We need an AC servo motor with its own separate drive, sold as one kit to builders of small machine tools, feeders and packaging lines. The motor sits on the machine and the drive in the cabinet. It should give 15 N m at 1,500 rpm and 30 N m in short peaks, from three-phase 220 V, with a drive of our 30 A class. Customers compare prices closely, so this is a middle-priced product, and we plan 10,000 kits a year.

It has to bolt onto machines made for the 130 mm servo frame: pilot 110 h7, 5 mm high, four 9 mm holes on a 145 mm circle for M8 bolts, shaft 22 h6 and 57 mm long with a 6 mm key and an M6 thread in its end. Behind the mounting face there's 270 mm. The drive gets 120 mm of width, 230 of height and 160 of depth, and the kit should stay under 16 kg so one person can carry it. Customers' cables end in a 25-pin D-sub for control and a 15-pin one for position feedback. Expect a belt pull of 900 N, 32 mm ahead of the face, and 300 N pushing the shaft into the motor. The bearings should last 15,000 hours at that load and full speed.

It must turn smoothly at low speed: with the current off, torque ripple below 2% of the rating. Feedback should give at least 8,000 steps a turn. The motor gets coolant and dust, so IP65 with the plugs on. The drive is IP20 in a cabinet at up to 40 °C, and nobody should touch a live terminal by accident. Fitters must be able to set it up at the drive itself, without a laptop. Shaft and sockets have to survive shipping.

The designer's answer:

**What the load asks for**

The rating is 15 N m × 157 rad/s = 2.36 kW. The belt matters as much as the torque. With bearing centres 13.5 and 176 mm behind the face, 900 N at 32 mm ahead puts 900 × 208 / 162.5 = 1,152 N on the front bearing and about 250 N on the rear one.

A smaller, faster motor with a gear stage could make this torque, but it brings backlash and another seal. So I first check whether a direct motor fits in 270 mm. The frame leaves room for a stator 122 mm outside and 74 inside. At 110 mm of stack, 15 N m needs a shear in the air gap of 15 / (2π × 0.0365² × 0.110) = 16 kPa, within the 10 to 20 kPa usual for closed servo motors without a fan. A 50 mm stack would need 36 kPa, too much without forced cooling. Direct drive and a 110 mm stack it is.

**Keeping the winding short**

A distributed winding would stand some 25 to 30 mm out of each end of the stack and use up the spare length. Twelve coils, each round its own tooth, stand out only 11 mm. Each has 28 turns of two 0.9 mm strands. At an estimated 9.5 A that is 7.5 A/mm², which is high, so winding temperature is the first thing to measure; if it passes class F's 155 °C, the stack must grow.

I estimate 105 V per 1,000 rpm, so 158 V at full speed. The 310 V bus can give 310 / √2 = 219 V, which leaves room for the winding's own drop.

Twelve teeth and eight poles cog 24 times a turn, every 15 degrees. The magnets are 7 mm thick, crowned to R20, and lie in two rows of 55 mm set 7.5 degrees apart, so that the rows' pulls oppose each other. I estimate 1% of the rating. The gap is 0.75 mm between the glass band over the magnets and the stator.

**Holding stator and rotor**

The housing is an extrusion in 6063. A casting 164 mm long with one degree of draft would lose almost 3 mm a side in the bore; the extrusion has none, and its fins come free. The stack is shrunk in with 0.09 mm. Aluminium outgrows steel by about 0.0014 mm per kelvin at this diameter, so the grip is gone after some 65 K. A 6 mm grooved pin in a notch of the stack then takes the torque: 30 N m at 60 mm is 500 N. Whether the 3.5 mm wall round it bears that is still to be calculated.

The front flange, rear shield and encoder cover are die-cast in A380; at 10,000 a year the dies pay, and only seats, joint faces and holes are machined. Behind the flange the corners are cut back to R64 about the axis. The bolts lie at 72.5 mm, so a 16 mm washer clears by 0.5 mm.

The shaft is C45. A 22 mm end must pass through the front bearing, so that is a 6205 with 25 mm bore. With the axial push its equivalent load is about 1,200 N: (14,000 / 1,200)³ million turns, or some 17,500 hours. It is fixed both ways. The 6204 behind slides in its seat against a wave washer, because housing and shaft grow differently. Bending is highest in the 24.4 mm grinding relief at the front bearing's rear edge, about 40 N m / 1,426 mm³ = 28 MPa. At peak torque the key is pressed with 2,730 N / (34 × 2.5) = 32 MPa. C45 bears some 250 MPa in rotating bending, enough for a notch factor of 3, and yields at about 300.

The rotor core is solid steel, since the magnets' field stands still in it. An optical encoder of 2,500 lines, 10,000 steps, is bolted to the shaft's rear end. A stainless leaf 0.3 mm thick keeps its body from turning but lets it follow run-out.

**Getting 68 W out of a narrow drive**

I estimate 68 W of loss at full load. The heat sink has about 0.086 m² of surface. In still air, at 8 W/m²K, it would run 100 K above the cabinet. To hold 40 K the fins would have to be 52 mm long and the drive 119 mm wide, right at the limit and with poor flow between such deep fins. So the fins stay at 18.5 mm and a 70 mm fan lies on their tips. I estimate 75 to 80 °C in a 40 °C cabinet. A thermostat beside the power module blocks the gates at 90 °C.

The extruded sink is also the drive's backbone. Rectifiers and module lie flat on it, the power board stands above them on 10 mm spacers, and the control board on 20 mm standoffs above that. The braking resistor fills the place of one omitted fin. A folded steel plate carries the drive; its lower slots drop onto two M5 screws set beforehand.

One moulded PC-ABS cover closes the front and three sides. It carries a five-digit display and four keys for setting up, with openings for the D-subs. A hinged clear guard shuts over the eight terminals. The gap left for wires, between its edge and the clamping faces, is 6.5 mm.

**Wires, earth and sealing**

Three phase leads rise through the housing into a pedestal under the power socket. The pedestal stands metal to metal on a bare pad, which earths it; the socket's shell is earthed through serrated washers and its four screws. The encoder has its own socket on the rear cover. O-rings close the three frame joints: 1.5 mm cord in just under 1.2 mm of room, 21 to 22% squeeze. A lip seal closes the shaft. Rubber caps cover the sockets in transit, and a polyethylene sleeve covers the shaft.

**Assembly and service**

The wound stator is shrunk into the housing and pinned. The rotor goes into the front flange's bearing first, and a jig then guides both into the stator against the magnets' pull. Then come rear shield, encoder and cover. The encoder is phased by turning its leaf on its two slotted ears before the cover goes on. In the drive, the boards build up from the heat sink toward the right. Once the customer's wires and plugs are off, six screws free the cover; its ribbon is 210 mm long and can stay connected.

**Check against the brief**

- 15 N m at 1,500 rpm, 30 N m peak: to be tested, winding temperature above all. I estimate 19 A at peak torque, which crests at 27 A in a 30 A module, so there is little in hand. That rating holds for a case at 25 °C; before release the peak must be calculated for a sink at 80 °C, or a larger module fitted.
- Frame, pilot, bolts and shaft end: met, with 110 h7 × 5, four 9 mm holes on 145, 22 h6 × 57, a 6 mm key and M6.
- Length behind the face: met, 14 + 164 + 12 + 48 + 3 = 241 of 270 mm.
- Drive: met in width and height, about 104 of 120 mm over the fan screws and 208 of 230 over the tabs. Depth is missed in use: the drive alone takes 145 with the terminal guard shut, but 165 with it open for wiring, and the customers' plugs need room in front too. For them 160 − 145 = 15 mm is left, less than a straight D-sub hood takes, so before the drive is released, either your customers' cabinets must have room for the plugs and the open guard, or sockets and guard must be laid out anew, which costs a new cover and control board. For that it has to be worked out how far back the sockets must sit, or which way they must face, to keep plugs and bent cables within the drive's space, and how the guard can open there. The new layout isn't in the model yet; it still has the sockets and guard as described here.
- Mass: 14.4 kg estimated, under 16; to be weighed.
- Bearing life: met by calculation, about 17,500 hours against 15,000 at the front, the harder-worked end. The margin is thin: some 5% more load would use it up.
- Ripple below 2%: to be tested, 1% estimated.
- Feedback: met, 10,000 steps for the 8,000 asked.
- IP65 and IP20: to be tested. The drive's vents are 2.6 mm wide.
- 40 °C cabinet: to be tested. Cooling depends on the fan; if it stops, the thermostat stops the drive.
- D-subs, setting up at the drive: provided.
- Live terminals: to be tested with the guard shut. A 12 mm test finger can't pass the 6.5 mm gap, but its tapered tip may reach a terminal screw; if it does, the gap must be made narrower.
- Shipping: shaft and sockets are covered, but a carton must still be designed and drop-tested.
- Price: not costed.

Two more points are open. When hot, the stack has only the pin; the model lacks the retaining compound that must hold it as well. The insulated 15 V supply is rated 80 mA and may have to give 74; that load is an estimate, so it's still to be measured with the relay closed and all six gates switching. If it passes 80 mA, a stronger supply must go in.

design.py (build123d, millimetres) builds the pieces and their assembly, and ends with product, the parts list, where each made piece names the folder of its shop programs. Its other words: bodies: what moves as one, the first standing still; joins: how the copies of a body hold; joints: a tree, each at 0 in the pose drawn; holds_by: the pair that keeps a setting, or hand, or load; loose: taken away before the rest moves; stops: copies that meet at the end of a range; followers: pushed along until they touch; cables: drawn only; order: each copy with the way it comes from, and how far; show: about six seconds of the product at work; stands: false if it is held, hung or bolted down; mounted: what a wall, door or bench holds; yearly: how many are made in a year; spec: the ratings, loads, sizes and flows of such a product; drives: what moves each axis. Part 1 of 3:

FILE: design.py
"""AC servo motor 130ST-M15015 (15 N m, 1500 rpm, 220 V) and its 30 A drive, as shipped."""

import math

from build123d import *


# ---- Motor. Its z runs rearward from the mounting face, its y points up. ----
FRAME = 130
FLANGE_T, FLANGE_R = 14, 10
PILOT_D, PILOT_H = 110, 5  # flange face of the 130 servo frame: pilot 110 h7, four holes of 9 on 145
BOLT_CIRCLE, BOLT_HOLE, BOLT_SINK = 145, 9, 11.5
RECESS_D, RECESS_FLOOR = 100, -2
HUB_D, FACE_RIB_W, FACE_BLEND = 62, 4.5, 1.5  # hub and ribs are flush with the pilot's rim
TIE_AT = (35, 58.3)  # the M5 screws of both shields, repeated at each quarter turn
TIE_HOLE, TIE_BORE, TIE_SEAT, TIE_THREAD = 5.5, 10, 5.5, 17
HOUSING_L = 164
SHIELD_T = 12
SIDE_HALF, RELIEF_R = 41, 64  # the corners are relieved for M8 bolts with ISO 7089 washers
GROOVE_W, GROOVE_FIRST, GROOVE_PITCH = 3, 4.5, 4.7
GROOVE_DEPTHS = (1, 1.5, 2.5, 4, 5.5, 7, 7, 7)
GROOVE_AT_TIE = 2.5  # depth of the two grooves over a screw
PLAIN_GROOVES = 4  # left out on each half of top and bottom, under label and pedestal
LEDGE_GROOVES, LEDGE_W, LEDGE_DEEP = (54.5, 58, 61.5), 1.6, 0.6

STOCK = 0.5  # on the machined faces of the castings
DRAFT_OUT, DRAFT_IN = 1.5, 3
EDGE_BREAK = 0.4  # at the mouths of the screws' seats, and what facing leaves of a chamfer cast round the back of each shield
WEB_T, ROOM_D, RIB_T = 4.5, 116, 2.5  # inside of both shields
POCKET = ((58.5, 22), (61.5, 22), (61.5, 38), (49.5, 38), (54, 31.5))  # cored out of both joint faces
CORED_W, CORED_R, CORED_ROUND_BOLT = 2.8, 63, 9.7  # cored slots, about the axis and about each bolt, clear of its washer
FLANGE_SLOTS, SHIELD_SLOTS = ((16, 52), (66, 74)), ((16, 24), (66, 74))  # their angles
SPIGOT_D, SPIGOT_L = 121.96, 5
CORD, GLAND_DEEP, GLAND_W, GLAND_AT = 1.5, 1.15, 2.1, 1.4  # O-rings and their grooves
LEAD_IN = 0.5
SEAL_D, SEAL_W, SEAL_AT = 40, 7, -4
FRONT_BEARING, FRONT_BEARING_AT = (25, 52, 15), 6  # 6205
REAR_BEARING, REAR_BEARING_AT = (20, 47, 14), 169  # 6204
BORE_CLIP_D, BORE_CLIP_SLOT, BORE_CLIP_T = 55, 2.15, 2  # groove to DIN 472
SHAFT_CLIP_D, SHAFT_CLIP_SLOT, SHAFT_CLIP_T = 23.9, 1.3, 1.2  # groove to DIN 471
FRONT_BOSS_END, BEARING_SHOULDER, BEARING_CORNER = 27.5, 46.4, 1  # the 6205's abutment and its corners
WAVE_H, WAVE_FREE, WAVE_BITE = 2.2, 3.6, 0.3  # the wave washer: fitted, free, and drawn into the bearing that it presses
REAR_TIE_BORE, REAR_BORE = 9, REAR_BEARING[1] + 0.02  # the rear bearing slides in its seat
BEARING_GRIP, RACE_DEEP = 0.01, 0.5  # seats k5

STATOR_D, STATOR_BORE, SHRINK = 122, 74, 0.09
STATOR_STOP = 30  # the cone on which the stack comes to rest in the housing
LOCK_PIN, LOCK_PIN_AT, LOCK_NOTCH = (6, 10), 144.5, (6.2, 2.6)  # it keeps the stack from turning when the housing is hot
SHEET_T, SHEETS, STACK_AT = 0.5, 220, 40
TEETH, TOOTH_W, SHOE_AT, YOKE_AT = 12, 11, 39.8, 52.5
MOUTH_W, MOUTH_AT, SLOT_R = 3, 38.5, 1
PEG_HOLE, PEG_CIRCLE, PEGS = 3, 113, 6  # stacking holes
PEG_D, PEG_L = 2.6, 2.5  # the end insulator's pegs have room in them for the moulding's shrinkage
LINER_T, LINER_PROUD, INSULATOR_T, GUARD_H = 0.25, 2.5, 2, 10  # the liners stand proud of the stack at both ends
SADDLE_R = 2  # the wire bends over a rounded saddle on each tooth, above the liners' edges
COIL_AT, COIL_BUILD = (40.5, 52), (3.9, 6.4)  # along the tooth, and the winding's depth there
CORE_D, CORE_SEATS, LAND_L, WAIST_D, GRIP = 58, (36, 32), 12, 34, 0.05  # the core grips on two short lands, and stops on the collar
POLES, MAGNET_T, MAGNET_ARC, MAGNET_ROWS, GLUE_LINE = 8, 7, 38, 2, 0.03
MAGNET_CROWN = 20  # crowned faces, and half a cogging period between the rows, leave 1% of cogging
BAND_T, RING_D, RING_T, RING_SEAT, RING_GRIP = 0.25, 70, 6, 48, 0.09

SHAFT_D, SHAFT_L = 22, 57  # shaft end 22 h6 with a DIN 6885 key
KEY_W, KEY_L, KEY_DEEP, KEY_AT, KEY_ANGLE, KEY_GRIP = 6, 40, 3.5, -32, 30, 0.03  # keyway P9, under the sleeve
END_THREAD, END_THREAD_L = 6, 18
SHAFT_CENTRES = (8, 5.4)  # the mouths of both centre holes
COLLAR_D, COLLAR_L, FRONT_SHOULDER_D, REAR_SHOULDER_D = 40, 4, 31, 26
NECK_D, STUB_D, STUB_L, STUB_THREAD_L = 14, 10, 13.5, 13
UNDERCUT_W, UNDERCUT_DEEP = 2, 0.3  # at ground shoulders
SLEEVE_WALL, SLEEVE_L, SLEEVE_DRAFT, SLEEVE_DIMPLE = 1, 50, 0.5, (7, 0.3)
SLEEVE_PLAY, SLEEVE_RIB, SLEEVE_GRIP = 0.3, (1.6, 20), 0.2  # three ribs inside it grip the shaft

COVER_D, COVER_L, COVER_WALL, COVER_RIB_H = 90, 48, 3.5, 3  # encoder cover
COVER_SEAT, COVER_SCREW_CIRCLE, EAR_D, EAR_T = 84, 103, 11, 6
COVER_HOLE, COVER_THREAD_L = 4.5, 8.5
ENCODER_D, ENCODER_L, ENCODER_NOSE, ENCODER_HUB_L, ENCODER_AT = 37, 26.5, 4.5, 23.4, 194
ENCODER_PLUG, ENCODER_PLUG_AT = (20.5, 3.4, 7), 20
TETHER, TETHER_ARM, TETHER_T, TETHER_R = 46, 3, 0.3, 1.5  # the leaf spring that holds the encoder's body without play
TETHER_TONGUE, TETHER_EAR, TETHER_HOLE, TETHER_SLOT = (8, 7.5), (13, 9), 2.7, (8, 3.4)  # widths and lengths; the slots let it be phased
ENCODER_SCREW_CIRCLE, ENCODER_THREAD_L = 30, 6
POST_CIRCLE, POST_D, POST_THREAD_L = 56, 7, 9  # the tether's two posts on the rear shield
WASHER_T, LOCK_WASHER_T, TOOTHED_WASHER_T, LUG_T = 0.5, 0.9, 0.4, 0.8  # ISO 7089 M3, DIN 127 M4, DIN 6798 M3, and the earth lead's lug
PIN_GRIP = 0.02
BUSH_GRIP, BUSH_LIP = 0.2, 0.6  # grommets

PEDESTAL_W, PEDESTAL_R, PEDESTAL_H, PEDESTAL_BORE, PEDESTAL_AT = 40, 1.5, 25, 31, 156
PAD_W, PAD_R, PAD_DEEP = 40.6, 2, 0.5  # a bare pad on the housing locates and earths the pedestal, and seats the earth lug
GASKET_D, GASKET_SEAT = 37, 37.4  # sunk in the pedestal's foot
GASKET_T, GASKET_FREE = 1, 1.2  # clamped, and as made
SOCKET_W, SOCKET_T, SOCKET_PITCH, SOCKET_HOLE, BARREL_D, BARREL_TOP = 38, 4, 30, 3.4, 31, 19.5
TURRET_TOP, TURRET_AT = 64, 22
TURRET_OPEN, TURRET_THREAD_L, TURRET_STOCK = 33, 7, 1.2
LEAD_HOLE, LEAD_HOLE_AT, EARTH_AT = 12, 164.5, (-10, 153)
LEAD_D, LINK_D, LINK_R, LINK_AT, FIRST_COIL, CUP_L = 2.4, 1.8, (43, 46.5, 50), 165, 2, 9  # the winding's leads and links
CAP_D, CAP_H, CAP_RIM, CAP_TAB, STRAP_W, STRAP_T, STRAP_R = 35, 22, 7.5, 25, 10, 1.2, 8.5
CAP_GRIP = 0.25  # on the socket's barrel
LABEL_T, LABEL_R = 0.1, 1.5
MOTOR_LABEL, MOTOR_LABEL_AT = (31, 46), 74

STACK_L = SHEETS * SHEET_T
SADDLE_H = LINER_PROUD + SADDLE_R
MAGNET_L, MAGNET_STEP = STACK_L / MAGNET_ROWS, 360 / math.lcm(TEETH, POLES) / MAGNET_ROWS
CROWN_AT = CORE_D / 2 + MAGNET_T - MAGNET_CROWN
RELIEF = math.sqrt(RELIEF_R**2 - SIDE_HALF**2)
SHIELD_AT = FLANGE_T + HOUSING_L
COVER_AT = SHIELD_AT + SHIELD_T
SHAFT_END = ENCODER_AT + STUB_L
TETHER_AT = ENCODER_AT + ENCODER_NOSE - TETHER_T
POST_TOP = TETHER_AT - SHIELD_AT
REAR_SEAT = REAR_BEARING_AT - SHIELD_AT  # the rear boss's mouth and floor, in the shield's own z
REAR_FLOOR = REAR_SEAT + REAR_BEARING[2] + WAVE_H
COVER_SPIGOT = COVER_SEAT - 0.06
RAW_BORE, STACK_SEAT = STATOR_D - 2 * STOCK, STACK_AT - FLANGE_T  # the housing as extruded, and the stack's end in the housing's own z

# ---- Drive. Its x runs to the right, y rearward and z up, from the cover's lower left front corner. ----
CASE_W, CASE_H, CASE_D, WALL, CASE_DRAFT = 67, 178, 138, 2.5, 0.5
CASE_R, CASE_CHAMFER, RETURN_D = 1.5, 1.2, 24
POCKET_WALL = 2  # of the panel and the pockets in the front; inside corners are rounded with half the wall
PANEL, PANEL_AT, PANEL_DEEP, PANEL_SLOPE = (62, 36), 153, 3, 2.5  # the sunk panel of display and keys
WINDOW, WINDOW_R, WINDOW_AT, WINDOW_T, WINDOW_LEDGE = (38, 15.5), 1, 156.5, 0.5, 1.5
BUTTON, BUTTON_PITCH, BUTTON_AT, BUTTON_PLAY = (8.4, 6.4), 9.8, 143.5, 0.2
BUTTON_H, BUTTON_T, SWITCH_H, SWITCH_PLAY, SWITCH_TRAVEL = 3, 1.2, 5, 0.5, 0.25  # the key's face over its flange, its walls, and the tact switch
PORT_X, PORT_W, PORT_DEEP, PORT_OPEN = 47, 19, 6.5, 14
PORTS = ((121, 18.5), (81.4, 56.8), (30, 42.6))  # height and length of the pockets: serial, control, encoder
BAY_W, BAY_H, BAY_AT, BAY_DEEP, BAY_OPEN, BAY_SIDE = 27, 79, 70.5, 6.5, 18, 15  # the terminal bay
LID_T, LID_RETURN, LID_PLAY = 1.5, 7, 0.3
LID_LEAN = 0.3  # the guard's return leans 3 degrees, so that the mould's halves shut beside it
HINGE_X, HINGE_Y, HINGE_PIN, HINGE_L, HINGE_CHEEK = 23.7, 3, 3.5, 1.8, 3
HINGE_SEAT, HINGE_NECK, HINGE_MOUTH, HINGE_LIP, HINGE_SLIT = 3.7, 3.3, 4, 1.2, 1  # each pin snaps in past a springy lip
CATCH_AT, CATCH_H, CATCH_RAMP, LID_OPENS = 5.8, 0.15, 1.2, 95  # the guard's two detents: a gentle ramp shuts, one of 45 degrees holds
FINGER_T, FINGER_SLIT = 1.2, 1  # each stands on a springy finger
VENT_W, VENT_PITCH, VENT_L, VENT_FROM, VENTS = 2.6, 5.25, 33, 26, 20
VENT_ROWS, VENTS_BY_LABEL, ROOF_VENT_X = (141, 37), 4, 38
CASE_SCREWS, SUNK_HEAD = (45, 120), 6.72  # ISO 10642 M3 along top and bottom
FRONT_LABEL, FRONT_LABEL_AT = (31, 5.5), 174
SIDE_LABEL, SIDE_LABEL_AT, SERIAL_LABEL_AT = (70, 50), (64, 89), (13, 78)

SINK_BACK, SINK_FACE, SINK_FRONT = 1.5, 7.5, 24.5  # the base's two faces in x, and its front edge
FIN_TIP, FIN_FIRST, FIN_PITCH, FINS, FIN_ROOT_T, FIN_TIP_T = -17, 35.6, 9.2, 12, 2.4, 1.8
FIN_LEFT_OUT = 8  # the braking resistor lies here
NOSE_TIP, NOSE_T, NOSE_GROOVES = -12, 6.5, (-3, -8)
SINK_PLAY = 0.1
EARTH_SCREWS, EARTH_X = (10, 22), -5.5
CASE_THREAD_L, SINK_THREAD_L = 9.5, 10
RESISTOR, RESISTOR_TOP, RESISTOR_EAR = (16, 13, 76), 166, 7  # height over the base, width, length
SINK_HOLE, RESISTOR_HOLE_AT, FAN_HOLE_AT = 8, (108, 75.5), (109.2, 11)  # for the leads of resistor and fan
FAN, FAN_T, FAN_PITCH, FAN_BORE, FAN_HUB, FAN_STRUT, FAN_BLADES, FAN_LEAD = 70, 15, 61.5, 67, 31, 2.5, 9, 1.1
FAN_AT, GRILLE_T = (72.4, 50), 1  # it lies on the fins' tips and blows between them
THERMOSTAT_AT, THERMOSTAT, THERMOSTAT_TAB = (56, 78), (9, 10, 4.5), (6.5, 1.3)  # TO-220, on the heat sink beside the power module
PLATE_T, PLATE_R, PLATE_FOOT, JOGGLE, JOGGLE_ANGLE = 1.5, 1.5, 6, 5, 60
TAB_W, TAB_TOP, TAB_BOTTOM, TAB_PITCH, TAB_SLOT_W, TAB_SLOT_L = 43, 196.5, -11.5, 30, 5.5, 9
PLATE_W, PLATE_CORNER, TAB_CORNER = CASE_W + 2, 2, 3
FOOT_SCREW_AT, PLATE_HOLE, PLATE_SCREWS = -7, 3.4, (20, 89, 158)  # the lower slots rest on two M5 screws with washers
TIE_EAR_AT, TIE_EAR_W, TIE_EAR_L = (61, 131), 7, 12  # two folded ears of the plate take the cover's right side

BOARD_T, BOARD_R, SPACER_L, STANDOFF_L, BOARD_HOLE = 1.6, 1, 10, 20, 3.2
POWER_BOARD = ((16, 5), (135, 173))  # corners in the drive's y and z
CONTROL_BOARD, CONTROL_NOTCH = ((9.5, 5), (85, 156)), (22, 132)
STANDOFFS = ((28, 11), (77, 11), (28, 150), (77, 150))
CORNER_SCREWS = ((131, 11), (131, 167))
TERMINALS, TERMINAL_PITCH, TERMINAL_X = 8, 9.5, 10.5
TERMINAL_SEAT, TERMINAL_PIN_Y = 13.5, 20  # y of the clamping faces, deep enough for crimp lugs to pass under the guard, and of the solder pins
TERMINAL_THREAD_L, CLAMP_W, CLAMP_T = 8, 7.8, 1
FOOT_Y, FOOT_PITCH, FOOT_W, FOOT_THREAD_L = 20.5, 88, 7, 6  # the block's two feet are screwed to the board
MODULE_AT, MODULE, MODULE_SCREWS = (60, 46.75), (22, 44.4, 5.4), 39
BRIDGES_AT, BRIDGE, BRIDGE_PIN_Y = ((60, 115), (60, 148)), (20, 30, 4.6), 47
BRIDGE_PINS = (12.5, 2.5, -5, -12.5)  # plus, two AC pins, minus
DRIVER_HOLE, WIRE_HOLE_AT, THERMOSTAT_HOLE, THERMOSTAT_HOLE_AT = 7, (103, 78), 5, (88, 74.3)  # through the power board
THERMOSTAT_HEADER_AT = (78.5, 67.1)
CAPACITORS_AT, CAPACITOR = ((115, 110), (115, 146.5)), (35, 40)
INRUSH_AT, INRUSH_ROOM = (93.5, 128), 13  # the inrush PTC stands as high as the control board, whose planes keep this radius clear
POWER_HEADER_AT, CONTROL_HEADER_AT, PANEL_HEADER_AT, FAN_HEADER_AT = (118, 28), (77, 32), (50, 146), (128.5, 21)
RESISTOR_HEADER_AT, RESISTOR_PINS, RESISTOR_PIN_HOLE = (91, 86), (-3.96, 3.96), 1.7
CAPACITOR_PINS, HEAVY_PIN, HEAVY_PIN_HOLE, PIN_TAIL = (-5, 5), 1.7, 2, 3.5  # solder pins of capacitors and terminals
DISPLAY_BOARD, DISPLAY_BOARD_Y, DISPLAY_SCREWS = (58, 34), 12.2, (50, 24)
DISPLAY, DISPLAY_HEADER_X = (36.5, 14, 7), 17
DSUB25, DSUB15 = (25, 38.4, 47.04), (15, 24.7, 33.32)  # IEC 60807-3: contacts, shell length, jack screws apart
DSUB_AXIS, DSUB_FACE, DSUB_HOLES_AT = 6.3, 6.8, 9.12  # over the board, ahead of its edge, and its board locks behind that

SLOPE = math.tan(math.radians(CASE_DRAFT))
POWER_X = SINK_FACE + SPACER_L
CONTROL_X = POWER_X + BOARD_T + STANDOFF_L
RESISTOR_Y = FIN_FIRST + FIN_LEFT_OUT * FIN_PITCH
RESISTOR_Z = RESISTOR_TOP - RESISTOR[2] / 2
RESISTOR_SCREWS = [RESISTOR_Z + side * (RESISTOR[2] + RESISTOR_EAR) / 2 for side in (-1, 1)]
TERMINAL_Z = [BAY_AT + (k - (TERMINALS - 1) / 2) * TERMINAL_PITCH for k in range(TERMINALS)]
BUTTON_X = [(k - 1.5) * BUTTON_PITCH for k in range(4)]
POWER_PART_SCREWS = [*BRIDGES_AT, *[(MODULE_AT[0], MODULE_AT[1] + side * MODULE_SCREWS / 2) for side in (-1, 1)]]
FAN_SCREWS = [(FAN_AT[0] + i * FAN_PITCH / 2, FAN_AT[1] + j * FAN_PITCH / 2) for i in (-1, 1) for j in (-1, 1)]
BLOCK_SCREWS = [(FOOT_Y, BAY_AT + side * FOOT_PITCH / 2) for side in (-1, 1)]
SINK_THREADS = [*STANDOFFS, *CORNER_SCREWS, *POWER_PART_SCREWS, THERMOSTAT_AT, *FAN_SCREWS, *[(RESISTOR_Y, z) for z in RESISTOR_SCREWS]]
CASE_SCREW_X = (SINK_BACK + SINK_FACE) / 2
SINK_SCREWS = [(CASE_SCREW_X, y) for y in CASE_SCREWS]

DRIVE_AT, DRIVE_TURN = (108, 20.5), -5
DRIVE_LEAN = math.degrees(math.atan2(-TAB_BOTTOM - CASE_CHAMFER * SLOPE, CASE_D + JOGGLE - CASE_CHAMFER))

UP = (Align.CENTER, Align.CENTER, Align.MIN)
DOWN = (Align.CENTER, Align.CENTER, Align.MAX)


def tan(degrees):
    return math.tan(math.radians(degrees))


def turned(point, degrees):
    """A point of the XY plane, turned about the origin."""
    c, s = math.cos(math.radians(degrees)), math.sin(math.radians(degrees))
    return (point[0] * c - point[1] * s, point[0] * s + point[1] * c)


def pattern(point, count):
    return [turned(point, 360 * k / count) for k in range(count)]


def outline(points, plane=Plane.XY, radius=0):
    """A sketch of one closed polygon."""
    with BuildSketch(plane) as sketch:
        with BuildLine():
            Polyline(*points, close=True)
        make_face()
        if radius:
            fillet(sketch.vertices(), radius)
    return sketch.sketch


def half_section(points, radius=0):
    """A sketch through (r, z), to revolve about Z."""
    return outline(points, Plane.XZ, radius)


TIES = pattern(TIE_AT, 4)
BOLTS = pattern(turned((BOLT_CIRCLE / 2, 0), 45), 4)
COVER_SCREWS = pattern(turned((COVER_SCREW_CIRCLE / 2, 0), 45), 4)
POSTS, ENCODER_SCREWS = pattern((POST_CIRCLE / 2, 0), 2), pattern((0, ENCODER_SCREW_CIRCLE / 2), 2)
SOCKET_SCREWS = pattern((SOCKET_PITCH / 2, SOCKET_PITCH / 2), 4)
SHIELD_SIDES = [[turned(p, 90 * k) for p in ((RELIEF, -SIDE_HALF), (FRAME / 2, -SIDE_HALF), (FRAME / 2, SIDE_HALF), (RELIEF, SIDE_HALF))] for k in range(4)]


# ---------------------------------------------------------------- motor: frame
def frame_outline(sides, plane=Plane.XY, radius=0):
    """A sketch of the motor's four sides, with the round relief between each and the next."""
    with BuildSketch(plane) as sketch:
        with BuildLine():
            for side, following in zip(sides, sides[1:] + sides[:1]):
                Polyline(*side)
                RadiusArc(side[-1], following[0], -RELIEF_R)
        make_face()
        if radius:
            fillet(sketch.vertices(), radius)
    return sketch.sketch


def spigot_cut(face, way, diameter, reach):
    """What the lathe takes off round a spigot: the joint face at z = face, the seat and its O-ring groove."""
    r = diameter / 2
    steps = [(reach, 0), (r, 0), (r, GLAND_AT), (r - GLAND_DEEP, GLAND_AT), (r - GLAND_DEEP, GLAND_AT + GLAND_W), (r, GLAND_AT + GLAND_W),
             (r, SPIGOT_L - LEAD_IN), (r - LEAD_IN, SPIGOT_L), (r - LEAD_IN, SPIGOT_L + 1), (reach, SPIGOT_L + 1)]
    return half_section([(x, face + way * z) for x, z in steps])


def joint_pockets(slots, face, deep, round_bolts=False):
    """What the die's core takes out of the thick corners, from the joint face at z = face."""
    arcs = [((0, 0), CORED_R, *angles) for angles in slots] + [(BOLTS[0], CORED_ROUND_BOLT, -60, 140)] * round_bolts
    with BuildPart() as pockets:
        with BuildSketch(Plane.XY.offset(face)):
            with PolarLocations(0, 4):
                add(outline(POCKET, radius=1.2))
        extrude(amount=deep, taper=DRAFT_IN)
        for centre, r, start, end in arcs:
            with BuildSketch(Plane.XY.offset(face)):
                with BuildLine(mode=Mode.PRIVATE) as line:
                    CenterArc(centre, r, start, end - start)
                with PolarLocations(0, 4):
                    SlotArc(line.wire(), CORED_W)
            extrude(amount=deep + 0.5 * math.copysign(1, -deep), taper=DRAFT_IN)
    return pockets.part


def ribbed_hollow(diameters, mouth, rib_top, floor, draft, blend, ribs, rib_w, first):
    """A ring-shaped hollow of a casting, with blended ribs on its floor. Mouth, rib_top and floor are z; the diameters hold at rib_top."""
    inner, outer, ledge = diameters[0] / 2, diameters[1] / 2, 0.3
    flare = abs(mouth - rib_top) * tan(draft)
    with BuildPart() as hollow:
        with BuildSketch(Plane.XY.offset(rib_top)):
            Circle(outer - ledge)
            Circle(inner + ledge, mode=Mode.SUBTRACT)
            with PolarLocations(0, ribs, start_angle=first):
                Rectangle(2 * outer, rib_w, align=(Align.MIN, Align.CENTER), mode=Mode.SUBTRACT)
            fillet(vertices(), 1.3 * blend + abs(floor - rib_top) * tan(draft))
        extrude(amount=floor - rib_top, taper=draft)
        fillet(hollow.edges().filter_by_position(Axis.Z, floor - 0.01, floor + 0.01), blend)
        revolve(half_section([(inner - flare, mouth), (inner, rib_top), (outer, rib_top), (outer + flare, mouth)]), Axis.Z)
    return hollow.part


def front_flange_casting():
    back, floor, seat = FLANGE_T + STOCK, RECESS_FLOOR + WEB_T, FRONT_BEARING_AT + STOCK
    waist, shoulder = FRONT_BEARING_AT - 1.5, BEARING_SHOULDER / 2
    rim, lip, bore = SPIGOT_D / 2 + STOCK, FLANGE_T + SPIGOT_L, FRONT_BEARING[1] / 2 - STOCK
    with BuildPart() as casting:
        with BuildSketch(Plane.XY.offset(back)):
            RectangleRounded(FRAME, FRAME, FLANGE_R)
        extrude(amount=-back - STOCK, taper=DRAFT_OUT)
        fillet(casting.edges().group_by(Axis.Z)[0], FACE_BLEND)
        chamfer(casting.edges().group_by(Axis.Z)[-1], STOCK + EDGE_BREAK)
        revolve(half_section([(0, -PILOT_H), (PILOT_D / 2 + 0.3, -PILOT_H), (PILOT_D / 2 + STOCK, 0), (0, 0)]), Axis.Z)
        revolve(half_section([(0, FLANGE_T), (rim, FLANGE_T), (rim - 0.2, lip), (0, lip)]), Axis.Z)
        revolve(half_section([(0, FLANGE_T), (HUB_D / 2, FLANGE_T), (HUB_D / 2, FRONT_BOSS_END), (0, FRONT_BOSS_END)]), Axis.Z)
        # the recess round the hub, and its four ribs
        add(ribbed_hollow((HUB_D - 0.6, RECESS_D), -PILOT_H - 1, -PILOT_H, RECESS_FLOOR, 8, 0.8, 4, FACE_RIB_W, 45), mode=Mode.SUBTRACT)
        # the room for the coil ends, and eight ribs from boss to wall
        add(ribbed_hollow((HUB_D - 1, ROOM_D - 0.5), FRONT_BOSS_END + 1, FLANGE_T - 1, floor, DRAFT_IN, 1.5, 8, RIB_T, 22.5), mode=Mode.SUBTRACT)
        # cored seats of seal and bearing
        revolve(half_section([(0, -PILOT_H), (SEAL_D / 2 - 0.3, -PILOT_H), (SEAL_D / 2 - 0.7, SEAL_AT + SEAL_W - STOCK),
                              (SEAL_D / 2 - 2.4, SEAL_AT + SEAL_W - STOCK), (SEAL_D / 2 - 2.5, waist), (shoulder - 2.1, waist), (shoulder - 1.9, waist - 2.5), (shoulder - 0.2, waist - 2.5), (shoulder, seat),
                              (bore - 0.4, seat), (bore + 0.3, FRONT_BOSS_END), (0, FRONT_BOSS_END)]), Axis.Z, mode=Mode.SUBTRACT)
        with Locations(*[(x, y, -STOCK) for x, y in BOLTS]):
            Cone(BOLT_HOLE / 2 - 0.2, BOLT_HOLE / 2 - 0.8, back + STOCK, align=UP, mode=Mode.SUBTRACT)
        with Locations(*[(x, y, -STOCK) for x, y in TIES]):
            Cone(TIE_BORE / 2 - 0.3, TIE_BORE / 2 - 0.7, TIE_SEAT, align=UP, mode=Mode.SUBTRACT)
            Cone(TIE_HOLE / 2 - 0.1, TIE_HOLE / 2 - 0.8, back + STOCK, align=UP, mode=Mode.SUBTRACT)
        add(joint_pockets(FLANGE_SLOTS, back, WEB_T - back, True), mode=Mode.SUBTRACT)
    return casting.part


def make_front_flange():
    pilot, seal, bore = PILOT_D / 2, SEAL_D / 2, FRONT_BEARING[1] / 2
    clip = FRONT_BEARING_AT + FRONT_BEARING[2]
    with BuildPart() as flange:
        add(front_flange_casting())
        revolve(half_section([(FRAME, 0), (pilot, 0), (pilot, LEAD_IN - PILOT_H), (pilot - 1, -PILOT_H - LEAD_IN), (FRAME, -PILOT_H - LEAD_IN)]), Axis.Z, mode=Mode.SUBTRACT)
        revolve(spigot_cut(FLANGE_T, 1, SPIGOT_D, FRAME), Axis.Z, mode=Mode.SUBTRACT)
        revolve(half_section([(0, -PILOT_H), (seal + LEAD_IN, -PILOT_H), (seal, LEAD_IN - PILOT_H), (seal, SEAL_AT + SEAL_W), (0, SEAL_AT + SEAL_W)]), Axis.Z, mode=Mode.SUBTRACT)
        revolve(half_section([(0, FRONT_BEARING_AT), (bore, FRONT_BEARING_AT), (bore, clip), (BORE_CLIP_D / 2, clip), (BORE_CLIP_D / 2, clip + BORE_CLIP_SLOT), (bore, clip + BORE_CLIP_SLOT),
                              (bore, FRONT_BOSS_END - LEAD_IN), (bore + LEAD_IN, FRONT_BOSS_END), (0, FRONT_BOSS_END)]), Axis.Z, mode=Mode.SUBTRACT)
        with Locations(Plane.XY.rotated((180, 0, 0))):
            with Locations(*[(x, -y) for x, y in BOLTS]):
                CounterSinkHole(BOLT_HOLE / 2, BOLT_SINK / 2, FLANGE_T, 90)
            with Locations(*[(x, -y) for x, y in TIES]):
                CounterBoreHole(TIE_HOLE / 2, TIE_BORE / 2, TIE_SEAT, FLANGE_T)
                CounterSinkHole(TIE_HOLE / 2, TIE_BORE / 2 + EDGE_BREAK, TIE_SEAT, 90)
    return flange.part


def housing_sides():
    """The four finned sides of the extrusion."""
    edge, sides = FRAME / 2, []
    for quarter in range(4):
        side = [(RELIEF, -SIDE_HALF)]
        for x in LEDGE_GROOVES:
            side += [(x - LEDGE_W / 2, -SIDE_HALF), (x, LEDGE_DEEP - SIDE_HALF), (x + LEDGE_W / 2, -SIDE_HALF)]
        side += [(edge - 0.4, -SIDE_HALF), (edge, 0.4 - SIDE_HALF)]
        grooves = [(way * (GROOVE_FIRST + k * GROOVE_PITCH), deep) for way in (-1, 1) for k, deep in enumerate(GROOVE_DEPTHS) if quarter % 2 == 0 or k >= PLAIN_GROOVES]
        for y, deep in sorted(grooves):
            deep = GROOVE_AT_TIE if abs(y + TIE_AT[0]) < GROOVE_PITCH else deep
            side += [(edge, y - GROOVE_W / 2), (edge - deep, y - GROOVE_W / 2 + 0.3), (edge - deep, y + GROOVE_W / 2 - 0.3), (edge, y + GROOVE_W / 2)]
        side += [(x, -y) for x, y in reversed(side[:3 * len(LEDGE_GROOVES) + 3])]
        sides.append([turned(p, 90 * quarter) for p in side])
    return sides


def make_housing():
    r, raw, cone = STATOR_D / 2, RAW_BORE / 2, STOCK / tan(STATOR_STOP)
    top = Plane(origin=(0, FRAME / 2, -FLANGE_T), x_dir=(-1, 0, 0), z_dir=(0, 1, 0))  # its y is the motor's z
    with BuildPart() as housing:
        extrude(frame_outline(housing_sides()), HOUSING_L, dir=(0, 0, 1))
        revolve(half_section([(0, 0), (r + LEAD_IN, 0), (r, LEAD_IN), (r, SPIGOT_L + 1), (raw, SPIGOT_L + 1 + cone), (raw, STACK_SEAT - cone), (r, STACK_SEAT),
                              (r, HOUSING_L - LEAD_IN), (r + LEAD_IN, HOUSING_L), (0, HOUSING_L)]), Axis.Z, mode=Mode.SUBTRACT)
        with Locations(*[(x, y, z) for x, y in TIES for z in (0, HOUSING_L - TIE_THREAD)]):
            Cylinder(2.5, TIE_THREAD, align=UP, mode=Mode.SUBTRACT)  # M5
        with BuildSketch(top):
            with Locations((0, PEDESTAL_AT)):
                RectangleRounded(PAD_W, PAD_W, PAD_R)
        extrude(amount=-PAD_DEEP, mode=Mode.SUBTRACT)
        with BuildSketch(top):
            with Locations(*[(x, PEDESTAL_AT + y) for x, y in SOCKET_SCREWS]):
                Circle(1.5)  # M3
            with Locations(EARTH_AT):
                Circle(2)  # M4
            with Locations((0, LOCK_PIN_AT)):
                Circle(LOCK_PIN[0] / 2)
            with Locations((0, LEAD_HOLE_AT)):
                Circle(LEAD_HOLE / 2)
        extrude(amount=-10, mode=Mode.SUBTRACT)
    return housing.part


def rear_shield_casting():
    floor, rim, bore = SHIELD_T - WEB_T, SPIGOT_D / 2 + STOCK, REAR_BEARING[1] / 2 - STOCK
    lip, seat = SHIELD_T + SPIGOT_L, COVER_SEAT / 2
    with BuildPart() as casting:
        extrude(frame_outline(SHIELD_SIDES, Plane.XY.offset(-STOCK), 2), SHIELD_T + 2 * STOCK, taper=DRAFT_OUT)
        chamfer(casting.edges().group_by(Axis.Z)[-1], STOCK + EDGE_BREAK)
        revolve(half_section([(0, 0), (rim, 0), (rim - 0.2, -SPIGOT_L), (HUB_D / 2, -SPIGOT_L), (HUB_D / 2, REAR_SEAT), (0, REAR_SEAT)]), Axis.Z)
        revolve(half_section([(0, SHIELD_T), (seat + STOCK, SHIELD_T), (seat + 0.3, lip), (0, lip)]), Axis.Z)
        # the well of the encoder, and the posts of its tether
        revolve(half_section([(0, lip), (0, SHIELD_T), (seat - 5, SHIELD_T), (seat - 4.5, lip)]), Axis.Z, mode=Mode.SUBTRACT)
        with Locations(*[(x, y, SHIELD_T) for x, y in POSTS]):
            Cone(POST_D / 2, POST_D / 2 - 0.25, POST_TOP - SHIELD_T, align=UP)
        # the room for the coils' connections, with four ribs and the bosses of the cover's screws
        add(ribbed_hollow((HUB_D + 0.5, ROOM_D - 0.5), REAR_SEAT - 1, 0, floor, DRAFT_IN, 1.2, 4, RIB_T, 45), mode=Mode.SUBTRACT)
        with Locations(*[(x, y, -1) for x, y in COVER_SCREWS]):
            Cone(3.6, 4.1, floor + 2, align=UP)
        revolve(half_section([(0, REAR_SEAT), (bore + 0.3, REAR_SEAT), (bore - 0.3, REAR_FLOOR - STOCK), (NECK_D / 2 + 1.4, REAR_FLOOR - STOCK), (NECK_D / 2 + 1, SHIELD_T), (0, SHIELD_T)]), Axis.Z, mode=Mode.SUBTRACT)
        with Locations(*[(x, y, SHIELD_T + STOCK) for x, y in TIES]):
            Cone(TIE_BORE / 2 - 1.1, TIE_BORE / 2 - 0.7, TIE_SEAT, align=DOWN, mode=Mode.SUBTRACT)
            Cone(TIE_HOLE / 2 - 0.8, TIE_HOLE / 2 - 0.1, SHIELD_T + 2 * STOCK, align=DOWN, mode=Mode.SUBTRACT)
        add(joint_pockets(SHIELD_SLOTS, -STOCK, floor + STOCK), mode=Mode.SUBTRACT)
    return casting.part


def make_rear_shield():
    bore = REAR_BORE / 2
    with BuildPart() as shield:
        add(rear_shield_casting())
        revolve(spigot_cut(0, -1, SPIGOT_D, FRAME), Axis.Z, mode=Mode.SUBTRACT)
        revolve(spigot_cut(SHIELD_T, 1, COVER_SPIGOT, FRAME), Axis.Z, mode=Mode.SUBTRACT)
        revolve(half_section([(0, REAR_SEAT), (bore + LEAD_IN, REAR_SEAT), (bore, REAR_SEAT + LEAD_IN), (bore, REAR_FLOOR), (0, REAR_FLOOR)]), Axis.Z, mode=Mode.SUBTRACT)
        with Locations(*[(x, y, SHIELD_T) for x, y in TIES]):
            CounterBoreHole(TIE_HOLE / 2, REAR_TIE_BORE / 2, TIE_SEAT, SHIELD_T)
            CounterSinkHole(TIE_HOLE / 2, REAR_TIE_BORE / 2 + EDGE_BREAK, TIE_SEAT, 90)
        with Locations(*[(x, y, SHIELD_T) for x, y in COVER_SCREWS]):
            Cylinder(2, COVER_THREAD_L, align=DOWN, mode=Mode.SUBTRACT)  # M4
        with Locations(*[(x, y, POST_TOP) for x, y in POSTS]):
            Cylinder(1.5, POST_THREAD_L, align=DOWN, mode=Mode.SUBTRACT)  # M3
    return shield.part


TURRET = Plane(origin=(0, TURRET_TOP, TURRET_AT), x_dir=(-1, 0, 0), z_dir=(0, 1, 0))


def encoder_cover_room():
    """The inside of the cover, as its die's core forms it."""
    r, deep = COVER_SEAT / 2 - 0.4, COVER_L - COVER_WALL + STOCK
    with BuildPart() as room:
        with Locations((0, 0, -STOCK)):
            Cone(r, r - deep * tan(DRAFT_OUT), deep, align=UP)
        fillet(room.edges().group_by(Axis.Z)[-1], 2)
    return room.part


def encoder_cover_casting():
    long = COVER_L + STOCK
    with BuildPart() as casting:
        with Locations((0, 0, -STOCK)):
            Cone(COVER_D / 2, COVER_D / 2 - long * tan(DRAFT_OUT), long, align=UP)
        fillet(casting.edges().group_by(Axis.Z)[-1], 4)
        with BuildSketch(Plane.XY.offset(-STOCK)):
            with PolarLocations(COVER_SCREW_CIRCLE / 2 - EAR_D / 2, 4, start_angle=45):
                SlotCenterToCenter(EAR_D, EAR_D)
        extrude(amount=EAR_T + STOCK, taper=DRAFT_IN)
        with BuildSketch(Plane.XY.offset(-STOCK)):
            with Locations((0, TURRET_TOP + TURRET_STOCK)):
                RectangleRounded(PEDESTAL_W + 2, TURRET_TOP / 2, 2.5, align=(Align.CENTER, Align.MAX))
        extrude(amount=TURRET_AT + PEDESTAL_W / 2 + STOCK, taper=1)
        with BuildSketch(Plane.XY.offset(COVER_L)):
            for k in range(-3, 4):
                with Locations((0, 9 * k)):
                    SlotOverall(round(2 * math.sqrt(37**2 - (9 * k) ** 2)), 3)
        extrude(amount=COVER_RIB_H, taper=6)
        add(encoder_cover_room(), mode=Mode.SUBTRACT)
        with BuildSketch(TURRET.offset(2)):
            Rectangle(TURRET_OPEN, SOCKET_PITCH - 7)
            Rectangle(SOCKET_PITCH - 7, TURRET_OPEN)
            fillet(vertices(), 2)
        extrude(amount=-TURRET_TOP / 2, taper=DRAFT_OUT, mode=Mode.SUBTRACT)
        with BuildSketch(Plane.XY.offset(-STOCK)):
            with Locations(*[(side * SOCKET_PITCH / 2, TURRET_TOP - 11.5) for side in (-1, 1)]):
                SlotOverall(19, 5, rotation=90)  # cored
        extrude(amount=4, taper=2 * DRAFT_IN, mode=Mode.SUBTRACT)
    return casting.part


def make_encoder_cover():
    seat = COVER_SEAT / 2
    with BuildPart() as cover:
        add(encoder_cover_casting())
        revolve(half_section([(0, -1), (FRAME, -1), (FRAME, 0), (seat + LEAD_IN, 0), (seat, LEAD_IN), (seat, SPIGOT_L + 1), (0, SPIGOT_L + 1)]), Axis.Z, mode=Mode.SUBTRACT)
        with Locations(*[(x, y, EAR_T) for x, y in COVER_SCREWS]):
            Hole(COVER_HOLE / 2, EAR_T)
        with Locations(TURRET):
            Box(FRAME, FRAME, 3, align=UP, mode=Mode.SUBTRACT)
            with Locations(*SOCKET_SCREWS):
                Cylinder(1.5, TURRET_THREAD_L, align=DOWN, mode=Mode.SUBTRACT)  # M3
    return cover.part


def tether_outlines():
    """The square frame's outside with an ear to each side, and its window with a tongue from above and below."""
    out, ear, tongue = TETHER / 2, TETHER_EAR[0] / 2, TETHER_TONGUE[0] / 2
    inner = out - TETHER_ARM
    outside = [(out, -out), (out, -ear), (out + TETHER_EAR[1], -ear), (out + TETHER_EAR[1], ear), (out, ear), (out, out)]
    window = [(inner, inner), (tongue, inner), (tongue, inner - TETHER_TONGUE[1]), (-tongue, inner - TETHER_TONGUE[1]), (-tongue, inner), (-inner, inner)]
    return [[*half, *[(-x, -y) for x, y in half]] for half in (outside, window)]


def make_encoder_tether():
    """Stiff about the axis; its arms give to the shaft's growth and run-out."""
    outside, window = tether_outlines()
    with BuildPart() as tether:
        with BuildSketch():
            add(outline(outside, radius=TETHER_R))
            add(outline(window, radius=TETHER_R), mode=Mode.SUBTRACT)
            with Locations(*ENCODER_SCREWS):
                Circle(TETHER_HOLE / 2, mode=Mode.SUBTRACT)
            with Locations(*POSTS):
                SlotOverall(*TETHER_SLOT, rotation=90, mode=Mode.SUBTRACT)
        extrude(amount=TETHER_T)
    return tether.part


def make_pedestal():
    with BuildPart() as pedestal:
        with BuildSketch():
            RectangleRounded(PEDESTAL_W, PEDESTAL_W, PEDESTAL_R)
            Circle(PEDESTAL_BORE / 2, mode=Mode.SUBTRACT)
            with Locations(*SOCKET_SCREWS):
                Circle(SOCKET_HOLE / 2, mode=Mode.SUBTRACT)
        extrude(amount=PEDESTAL_H)
        Cylinder(GASKET_SEAT / 2, GASKET_T, align=UP, mode=Mode.SUBTRACT)
        chamfer(pedestal.faces().sort_by(Axis.Z)[-1].outer_wire().edges(), LEAD_IN)
    return pedestal.part


def make_pedestal_gasket():
    return tube(GASKET_D, PEDESTAL_BORE, GASKET_FREE)


def make_dust_cap():
    """Cap, pull tab and tether, in one with the gasket under the socket."""
    edge = SOCKET_W / 2
    with BuildPart() as cap:
        with BuildSketch(Plane.XY.offset(GASKET_T)):
            RectangleRounded(SOCKET_W + 1, SOCKET_W + 1, 2)
            with Locations(*SOCKET_SCREWS):
                Circle(SOCKET_HOLE / 2, mode=Mode.SUBTRACT)
        extrude(amount=-GASKET_FREE)
        with BuildSketch(Plane.XZ):
            with Locations((-edge - STRAP_R, CAP_H / 2)):
                RectangleRounded(4 * STRAP_R, CAP_H, STRAP_R, align=(Align.MIN, Align.CENTER))
            with Locations((STRAP_T - edge - STRAP_R, GASKET_T)):
                RectangleRounded(4 * STRAP_R, CAP_H - GASKET_T - STRAP_T, STRAP_R - STRAP_T, align=(Align.MIN, Align.MIN), mode=Mode.SUBTRACT)
            with Locations((-BARREL_D / 2, 0)):
                Rectangle(CAP_D, CAP_H, align=(Align.MIN, Align.MIN), mode=Mode.SUBTRACT)
        extrude(amount=STRAP_W / 2, both=True)
        with BuildSketch(Plane.XY.offset(CAP_H)):
            with Locations((CAP_TAB / 2, 0)):
                RectangleRounded(CAP_TAB, STRAP_W + 2, 4)
        extrude(amount=-STRAP_T)
        with Locations((0, 0, CAP_RIM)):
            Cylinder(CAP_D / 2, CAP_H - CAP_RIM, align=UP)
        with Locations((0, 0, GASKET_T + BARREL_TOP)):
            Cylinder(BARREL_D / 2 - CAP_GRIP, GASKET_FREE + BARREL_TOP, align=DOWN, mode=Mode.SUBTRACT)
    return cap.part


def label(size, thickness, radius):
    with BuildPart() as film:
        with BuildSketch():
            RectangleRounded(*size, radius)
        extrude(amount=thickness)
    return film.part


def make_motor_label():
    return label(MOTOR_LABEL, LABEL_T, LABEL_R)


# ---------------------------------------------------------------- motor: stator
def slot_outline():
    """One winding slot about the x axis, from inside the bore."""
    flank = [turned((u, -TOOTH_W / 2), 180 / TEETH) for u in (SHOE_AT, YOKE_AT)]
    half = [(STATOR_BORE / 2 - 2, MOUTH_W / 2), (MOUTH_AT, MOUTH_W / 2), *flank]
    return [*[(x, -y) for x, y in half], (YOKE_AT / math.cos(math.pi / TEETH), 0), *reversed(half)]


def slot_sketch():
    with BuildSketch() as slot:
        add(outline(slot_outline()))
        fillet(slot.vertices().group_by(Axis.X)[-2], SLOT_R)
    return slot.sketch


def make_lamination():
    with BuildPart() as lamination:
        with BuildSketch():
            Circle((STATOR_D + SHRINK) / 2)
            Circle(STATOR_BORE / 2, mode=Mode.SUBTRACT)
            with PolarLocations(0, TEETH, start_angle=180 / TEETH):
                add(slot_sketch(), mode=Mode.SUBTRACT)
            with PolarLocations(PEG_CIRCLE / 2, PEGS):
                Circle(PEG_HOLE / 2, mode=Mode.SUBTRACT)
            with Locations((0, STATOR_D / 2)):
                RectangleRounded(LOCK_NOTCH[0], 2 * LOCK_NOTCH[1], SLOT_R / 2, mode=Mode.SUBTRACT)
        extrude(amount=SHEET_T)
    return lamination.part


def make_slot_liner():
    with BuildPart() as liner:
        with BuildSketch():
            add(slot_sketch())
            add(offset(slot_sketch(), -LINER_T, mode=Mode.PRIVATE), mode=Mode.SUBTRACT)
            Rectangle(2 * MOUTH_AT + 0.6, TOOTH_W, mode=Mode.SUBTRACT)
        extrude(amount=STACK_L + 2 * LINER_PROUD)
    return liner.part


def saddle_pockets():
    """What the mould takes out of the end insulator's saddles, from the stack's side."""
    with BuildPart() as pockets:
        with BuildSketch():
            with PolarLocations((SHOE_AT + YOKE_AT) / 2 + 1, TEETH):
                RectangleRounded(YOKE_AT - SHOE_AT - 1, TOOTH_W - 2 * INSULATOR_T, 1)
        extrude(amount=SADDLE_H - INSULATOR_T, taper=2)
    return pockets.part


def make_end_insulator():
    """The liners pass through it."""
    inner = STATOR_BORE / 2 + 0.5
    with BuildPart() as saddle:
        with Locations((inner + 1.3, 0, 0)):
            Box(PEG_CIRCLE / 2 - inner - 1.8, TOOTH_W, SADDLE_H, align=(Align.MIN, Align.CENTER, Align.MIN))
        fillet(saddle.edges().filter_by(Axis.X).group_by(Axis.Z)[-1], SADDLE_R)
    with BuildPart() as insulator:
        with BuildSketch():
            Circle(STATOR_D / 2 - 1)
            Circle(inner, mode=Mode.SUBTRACT)
            with PolarLocations(0, TEETH, start_angle=180 / TEETH):
                add(slot_sketch(), mode=Mode.SUBTRACT)
        extrude(amount=INSULATOR_T)
        with PolarLocations(0, TEETH):
            add(saddle.part)
        add(saddle_pockets(), mode=Mode.SUBTRACT)
        # guards that keep the coil ends off rotor and housing
        with BuildSketch(Plane.XY.offset(INSULATOR_T)):
            with PolarLocations(inner + 1.3, TEETH):
                RectangleRounded(1.8, TOOTH_W - 0.4, 0.6)
        extrude(amount=GUARD_H, taper=1)
        guard = PEG_CIRCLE / 2
        revolve(half_section([(guard - 1, INSULATOR_T), (guard + 1, INSULATOR_T), (guard + 0.8, INSULATOR_T + GUARD_H), (guard - 0.8, INSULATOR_T + GUARD_H)]), Axis.Z)
        with PolarLocations(PEG_CIRCLE / 2, PEGS):
            Cone(PEG_D / 2 - 0.1, PEG_D / 2, PEG_L, align=DOWN)
    return insulator.part


def make_coil():
    """28 turns of two 0.9 strands round one tooth; x runs along the tooth."""
    wide, long = TOOTH_W + 2 * LINER_T, STACK_L + 2 * SADDLE_H
    with BuildPart() as coil:
        for at, build in zip(COIL_AT, COIL_BUILD):
            with BuildSketch(Plane.YZ.offset(at)):
                RectangleRounded(wide + 2 * build, long + 2 * build, build + SADDLE_R)
        loft(ruled=True)
        with BuildSketch(Plane.YZ):
            RectangleRounded(wide, long, SADDLE_R)
        extrude(amount=STATOR_D / 2, mode=Mode.SUBTRACT)
    return coil.part


# ---------------------------------------------------------------- motor: rotor
SEAT_FROM, CORE_L = STACK_AT - RING_T, STACK_L + 2 * RING_T
SEAT_TO = SEAT_FROM + CORE_L
# the shaft's steps as (diameter, from, to)
SHAFT_STEPS = [(SHAFT_D, -SHAFT_L, -PILOT_H),
               (FRONT_BEARING[0] + BEARING_GRIP, -PILOT_H, FRONT_BEARING_AT + FRONT_BEARING[2]),
               (FRONT_SHOULDER_D, FRONT_BEARING_AT + FRONT_BEARING[2], SEAT_FROM - COLLAR_L),
               (COLLAR_D, SEAT_FROM - COLLAR_L, SEAT_FROM),
               (CORE_SEATS[0] + GRIP, SEAT_FROM, SEAT_FROM + UNDERCUT_W + LAND_L),
               (WAIST_D, SEAT_FROM + UNDERCUT_W + LAND_L, SEAT_TO - LAND_L - UNDERCUT_W),
               (CORE_SEATS[1] + GRIP, SEAT_TO - LAND_L - UNDERCUT_W, SEAT_TO + 1),
               (REAR_SHOULDER_D, SEAT_TO + 1, REAR_BEARING_AT),
               (REAR_BEARING[0] + BEARING_GRIP, REAR_BEARING_AT, REAR_BEARING_AT + REAR_BEARING[2] + 0.5),
               (NECK_D, REAR_BEARING_AT + REAR_BEARING[2] + 0.5, ENCODER_AT),
               (STUB_D - 0.01, ENCODER_AT, SHAFT_END)]
COLLAR = 3  # its place among the steps
GROUND = (0, 1, 4, 6, 8, 10)
# grooves as (diameter, from, to): the circlip's, and a run-out for the wheel at each ground shoulder
SHAFT_GROOVES = [(SHAFT_CLIP_D, FRONT_BEARING_AT - SHAFT_CLIP_SLOT, FRONT_BEARING_AT),
                 *[(round(d) - 2 * UNDERCUT_DEEP, *((b - UNDERCUT_W, b) if k < COLLAR else (a, a + UNDERCUT_W))) for k, (d, a, b) in enumerate(SHAFT_STEPS) if k in GROUND]]


def make_shaft():
    points = [(0, -SHAFT_L)]
    for k, (d, a, b) in enumerate(SHAFT_STEPS):
        points += [(d / 2 - LEAD_IN, a), (d / 2, a + LEAD_IN)] if k <= COLLAR else [(d / 2, a)]
        points += [(d / 2, b - LEAD_IN), (d / 2 - LEAD_IN, b)] if k > COLLAR else [(d / 2, b)]
    with BuildPart() as shaft:
        revolve(half_section([*points, (0, SHAFT_END)]), Axis.Z)
        for d, a, b in SHAFT_GROOVES:
            revolve(half_section([(d / 2, a), (COLLAR_D / 2, a), (COLLAR_D / 2, b), (d / 2, b)]), Axis.Z, mode=Mode.SUBTRACT)
        with BuildSketch(Plane.XZ.offset(KEY_DEEP - SHAFT_D / 2)):
            with Locations((0, KEY_AT)):
                SlotOverall(KEY_L, KEY_W - KEY_GRIP, rotation=90)
        extrude(amount=-KEY_W, mode=Mode.SUBTRACT)
        with Locations(Plane.YX.offset(SHAFT_L)):
            CounterSinkHole(END_THREAD / 2, SHAFT_CENTRES[0] / 2, END_THREAD_L, 60)  # M6, in the centre hole
        with Locations((0, 0, SHAFT_END)):
            CounterSinkHole(2, SHAFT_CENTRES[1] / 2, STUB_THREAD_L, 60)  # M4
    return shaft.part


CORE_STEP = CORE_L - LAND_L  # where the core's bore has narrowed to its rear land
CORE_CONE = (CORE_SEATS[0] - CORE_SEATS[1]) / 2

def make_rotor_core():
    """A spigot at each end carries a balance ring."""
    (wide, narrow), seat, c = [d / 2 for d in CORE_SEATS], RING_SEAT / 2, LEAD_IN
    end = [(seat - c, 0), (seat, c), (seat, RING_T), (CORE_D / 2, RING_T)]
    with BuildPart() as core:
        revolve(half_section([(wide, c), (wide + c, 0), *end, *[(r, CORE_L - z) for r, z in reversed(end)],
                              (narrow + c, CORE_L), (narrow, CORE_L - c), (narrow, CORE_STEP), (wide, CORE_STEP - CORE_CONE)]), Axis.Z)
    return core.part


def make_balance_ring():
    with BuildPart() as ring:
        Cylinder(RING_D / 2, RING_T, align=UP)
        Hole((RING_SEAT - RING_GRIP) / 2)
        chamfer(ring.edges().filter_by(GeomType.CIRCLE), LEAD_IN)
    return ring.part


def make_magnet():
    with BuildPart() as magnet:
        with BuildSketch():
            with Locations((CROWN_AT, 0)):
                Circle(MAGNET_CROWN)
            add(outline([(0, 0), turned((CORE_D, 0), -MAGNET_ARC / 2), turned((CORE_D, 0), MAGNET_ARC / 2)]), mode=Mode.INTERSECT)
            Circle(CORE_D / 2 + GLUE_LINE, mode=Mode.SUBTRACT)
        extrude(amount=MAGNET_L)
    return magnet.part


def tube(outside, bore, length):
    with BuildPart() as part:
        Cylinder(outside / 2, length, align=UP)
        Hole(bore / 2)
    return part.part


def make_magnet_band():
    """Wound taut over the crowns of one row."""
    with BuildPart() as band:
        with BuildSketch():
            for r, mode in ((MAGNET_CROWN + BAND_T, Mode.ADD), (MAGNET_CROWN, Mode.SUBTRACT)):
                add(outline(pattern((CROWN_AT + r / math.cos(math.pi / POLES), 0), POLES), radius=r), mode=mode)
        extrude(amount=MAGNET_L)
    return band.part


def sleeve_body(grow, start):
    """The outside of the shaft's sleeve (grow = its wall) or its inside (0), from z = start to its mouth."""
    hood = KEY_AT - KEY_L / 2 + SHAFT_L - 0.5 - grow
    with BuildPart() as body:
        with BuildSketch(Plane.XY.offset(start)):
            Circle((SHAFT_D + SLEEVE_PLAY) / 2 + grow)
        extrude(amount=SLEEVE_L - start, taper=-SLEEVE_DRAFT)
        with BuildSketch(Plane.XY.offset(hood)):
            RectangleRounded(KEY_W + 0.3 + 2 * grow, SHAFT_D / 2 + KEY_W - KEY_DEEP + 0.2 + grow, 0.3 + grow, align=(Align.CENTER, Align.MIN))
        extrude(amount=SLEEVE_L - hood, taper=-SLEEVE_DRAFT)
    return body.part


def make_shaft_sleeve():
    with BuildPart() as sleeve:
        add(sleeve_body(SLEEVE_WALL, -SLEEVE_WALL))
        fillet(sleeve.edges().group_by(Axis.Z)[0], 0.8)
        with Locations((0, 0, -SLEEVE_WALL)):
            Cone(SLEEVE_DIMPLE[0] / 2, SLEEVE_DIMPLE[0] / 2 - 1, SLEEVE_DIMPLE[1], align=UP, mode=Mode.SUBTRACT)  # it hides the gate's mark
        add(sleeve_body(0, 0), mode=Mode.SUBTRACT)
        with BuildSketch():
            with PolarLocations(SHAFT_D / 2 - SLEEVE_GRIP, 3, start_angle=30):
                Rectangle(0.8 * SLEEVE_WALL, SLEEVE_RIB[0], align=(Align.MIN, Align.CENTER))
        extrude(amount=SLEEVE_RIB[1], taper=SLEEVE_DRAFT)
    return sleeve.part


# ---------------------------------------------------------------- motor: bought parts
def ball_row(bore, outside, width, play=0):
    """The ring that the balls sweep, where it enters the inner raceway."""
    ball = 0.15 * (outside - bore)
    with BuildPart() as row:
        with Locations((0, 0, width / 2)):
            Torus((bore + 0.32 * (outside - bore)) / 2 + ball - RACE_DEEP, ball - play)
    return row.part


def make_inner_ring(bore, outside, width):
    with BuildPart() as ring:
        add(tube(bore + 0.32 * (outside - bore), bore, width))
        add(ball_row(bore, outside, width), mode=Mode.SUBTRACT)
    return ring.part


def make_outer_ring(bore, outside, width):
    """With its balls and shields."""
    with BuildPart() as ring:
        Cylinder(outside / 2, width, align=UP)
        chamfer(ring.edges().filter_by(GeomType.CIRCLE), BEARING_CORNER)
        Hole((bore + 0.34 * (outside - bore)) / 2)
        add(ball_row(bore, outside, width, 0.02))
    return ring.part


def make_lip_seal():
    r, h = FRONT_BEARING[0] / 2, (SEAL_D - FRONT_BEARING[0]) / 2
    case = [(0.93, 0), (1, 0.1), (1, 0.9), (0.93, 1), (0.76, 1), (0.72, 0.95), (0.72, 0.28)]
    lip = [(0.3, 0.28), (0.25, 0.42), (0.3, 0.56), (0.3, 0.76), (0.36, 0.8), (0.36, 0.88), (0.3, 0.95), (0.23, 0.95), (0, 0.72), (0.205, 0.28), (0.22, 0)]
    with BuildPart() as seal:
        revolve(half_section([*[(r + a * h, b * SEAL_W) for a, b in case], *[(r + a * SEAL_W, b * SEAL_W) for a, b in lip]]), Axis.Z)
    return seal.part


def make_o_ring(seat):
    with BuildPart() as ring:
        Torus((seat - CORD) / 2, CORD / 2)
    return ring.part


def make_wave_washer():
    outside, bore, sheet = 46.6, 39.2, 0.6
    wave, turns = (WAVE_H + WAVE_BITE - sheet) / 2, [math.radians(10 * k) for k in range(36)]
    rims = [Edge.make_spline([(d / 2 * math.cos(a), d / 2 * math.sin(a), wave + wave * math.cos(3 * a)) for a in turns], periodic=True) for d in (bore, outside)]
    with BuildPart() as washer:
        extrude(Face.make_surface_from_curves(*rims), sheet, dir=(0, 0, 1))
    return washer.part


def make_bore_circlip():
    r, back, lug, gap = BORE_CLIP_D / 2, 4.7, 6.7, 7.6
    with BuildPart() as ring:
        with BuildSketch():
            Circle(r)
            with Locations((0, -0.2 * back)):
                Circle(r - 0.8 * back, mode=Mode.SUBTRACT)
            with Locations((0, lug / 2 + 0.8 - r)):
                Rectangle(gap + 10, lug - 1)
            Circle(r, mode=Mode.INTERSECT)
            Rectangle(gap, 2 * r, align=(Align.CENTER, Align.MAX), mode=Mode.SUBTRACT)
            with Locations(*[(side * (gap / 2 + 2.5), lug - 2.2 - r) for side in (-1, 1)]):
                Circle(1.25, mode=Mode.SUBTRACT)
        extrude(amount=BORE_CLIP_T)
    return ring.part


def make_shaft_circlip():
    r, back, lug, gap = SHAFT_CLIP_D / 2, 3, 4.4, 4.2
    with BuildPart() as ring:
        with BuildSketch():
            with Locations((0, 0.2 * back)):
                Circle(r + 0.8 * back)
            Rectangle(gap + 8, r + lug, align=(Align.CENTER, Align.MAX))
            Circle(r + lug, mode=Mode.INTERSECT)
            Circle(r, mode=Mode.SUBTRACT)
            Rectangle(gap, 2 * r, align=(Align.CENTER, Align.MAX), mode=Mode.SUBTRACT)
            with Locations(*[(side * (gap / 2 + 2), -r - 1.8) for side in (-1, 1)]):
                Circle(1, mode=Mode.SUBTRACT)
        extrude(amount=SHAFT_CLIP_T)
    return ring.part


def make_key():
    with BuildPart() as key:
        with BuildSketch():
            SlotOverall(KEY_L, KEY_W)
        extrude(amount=KEY_W)
        chamfer(key.edges().group_by(Axis.Z)[0] + key.edges().group_by(Axis.Z)[-1], 0.3)
    return key.part


ENCODER_PORT = Plane(origin=(0, ENCODER_D / 2 - 4, ENCODER_PLUG_AT), x_dir=(-1, 0, 0), z_dir=(0, 1, 0))


def make_encoder_plug():
    wide, thick, high = ENCODER_PLUG
    with BuildPart() as plug:
        with Locations((0, 0, 1)):
            Box(wide, thick, high, align=UP)
            with Locations((0, thick / 2)):
                Box(3, 1, high, align=UP)  # key
    return plug.part


def make_encoder_body():
    with BuildPart() as body:
        revolve(half_section([(6.05, 0.5), (12, 0.5), (12, ENCODER_NOSE), (ENCODER_D / 2, ENCODER_NOSE), (ENCODER_D / 2, ENCODER_L), (6.05, ENCODER_L)]), Axis.Z)
        with Locations(*[(x, y, ENCODER_NOSE) for x, y in ENCODER_SCREWS]):
            Cylinder(1.25, ENCODER_THREAD_L, align=UP, mode=Mode.SUBTRACT)  # M2.5
        with Locations(ENCODER_PORT):
            Box(ENCODER_PLUG[0] + 2, ENCODER_PLUG[1] + 3, 5, align=UP)
            add(make_encoder_plug(), mode=Mode.SUBTRACT)
    return body.part


def make_encoder_hub():
    with BuildPart() as hub:
        revolve(half_section([(STUB_D / 2, 0), (6, 0), (6, ENCODER_HUB_L), (2.2, ENCODER_HUB_L), (2.2, 15), (STUB_D / 2, 15)]), Axis.Z)
    return hub.part


def make_round_socket(contacts, contact_d):
    with BuildPart() as socket:
        with BuildSketch():
            RectangleRounded(SOCKET_W, SOCKET_W, 3)
            with Locations(*SOCKET_SCREWS):
                Circle(SOCKET_HOLE / 2, mode=Mode.SUBTRACT)
        extrude(amount=SOCKET_T)
        Cylinder(BARREL_D / 2, BARREL_TOP, align=UP)
        Cylinder(12, 5, align=DOWN)
        with Locations((0, 0, BARREL_TOP)):
            Hole(13, 12)
        with Locations((0, 12.5, SOCKET_T)):
            Box(2, 2, BARREL_TOP - SOCKET_T - 1, align=UP)  # key
        with Locations(*[(x, y, -CUP_L) for x, y in contacts]):
            Cylinder(contact_d / 2, 25, align=UP)  # pins and solder cups
    return socket.part


POWER_CONTACTS = pattern((4.5, 4.5), 4)
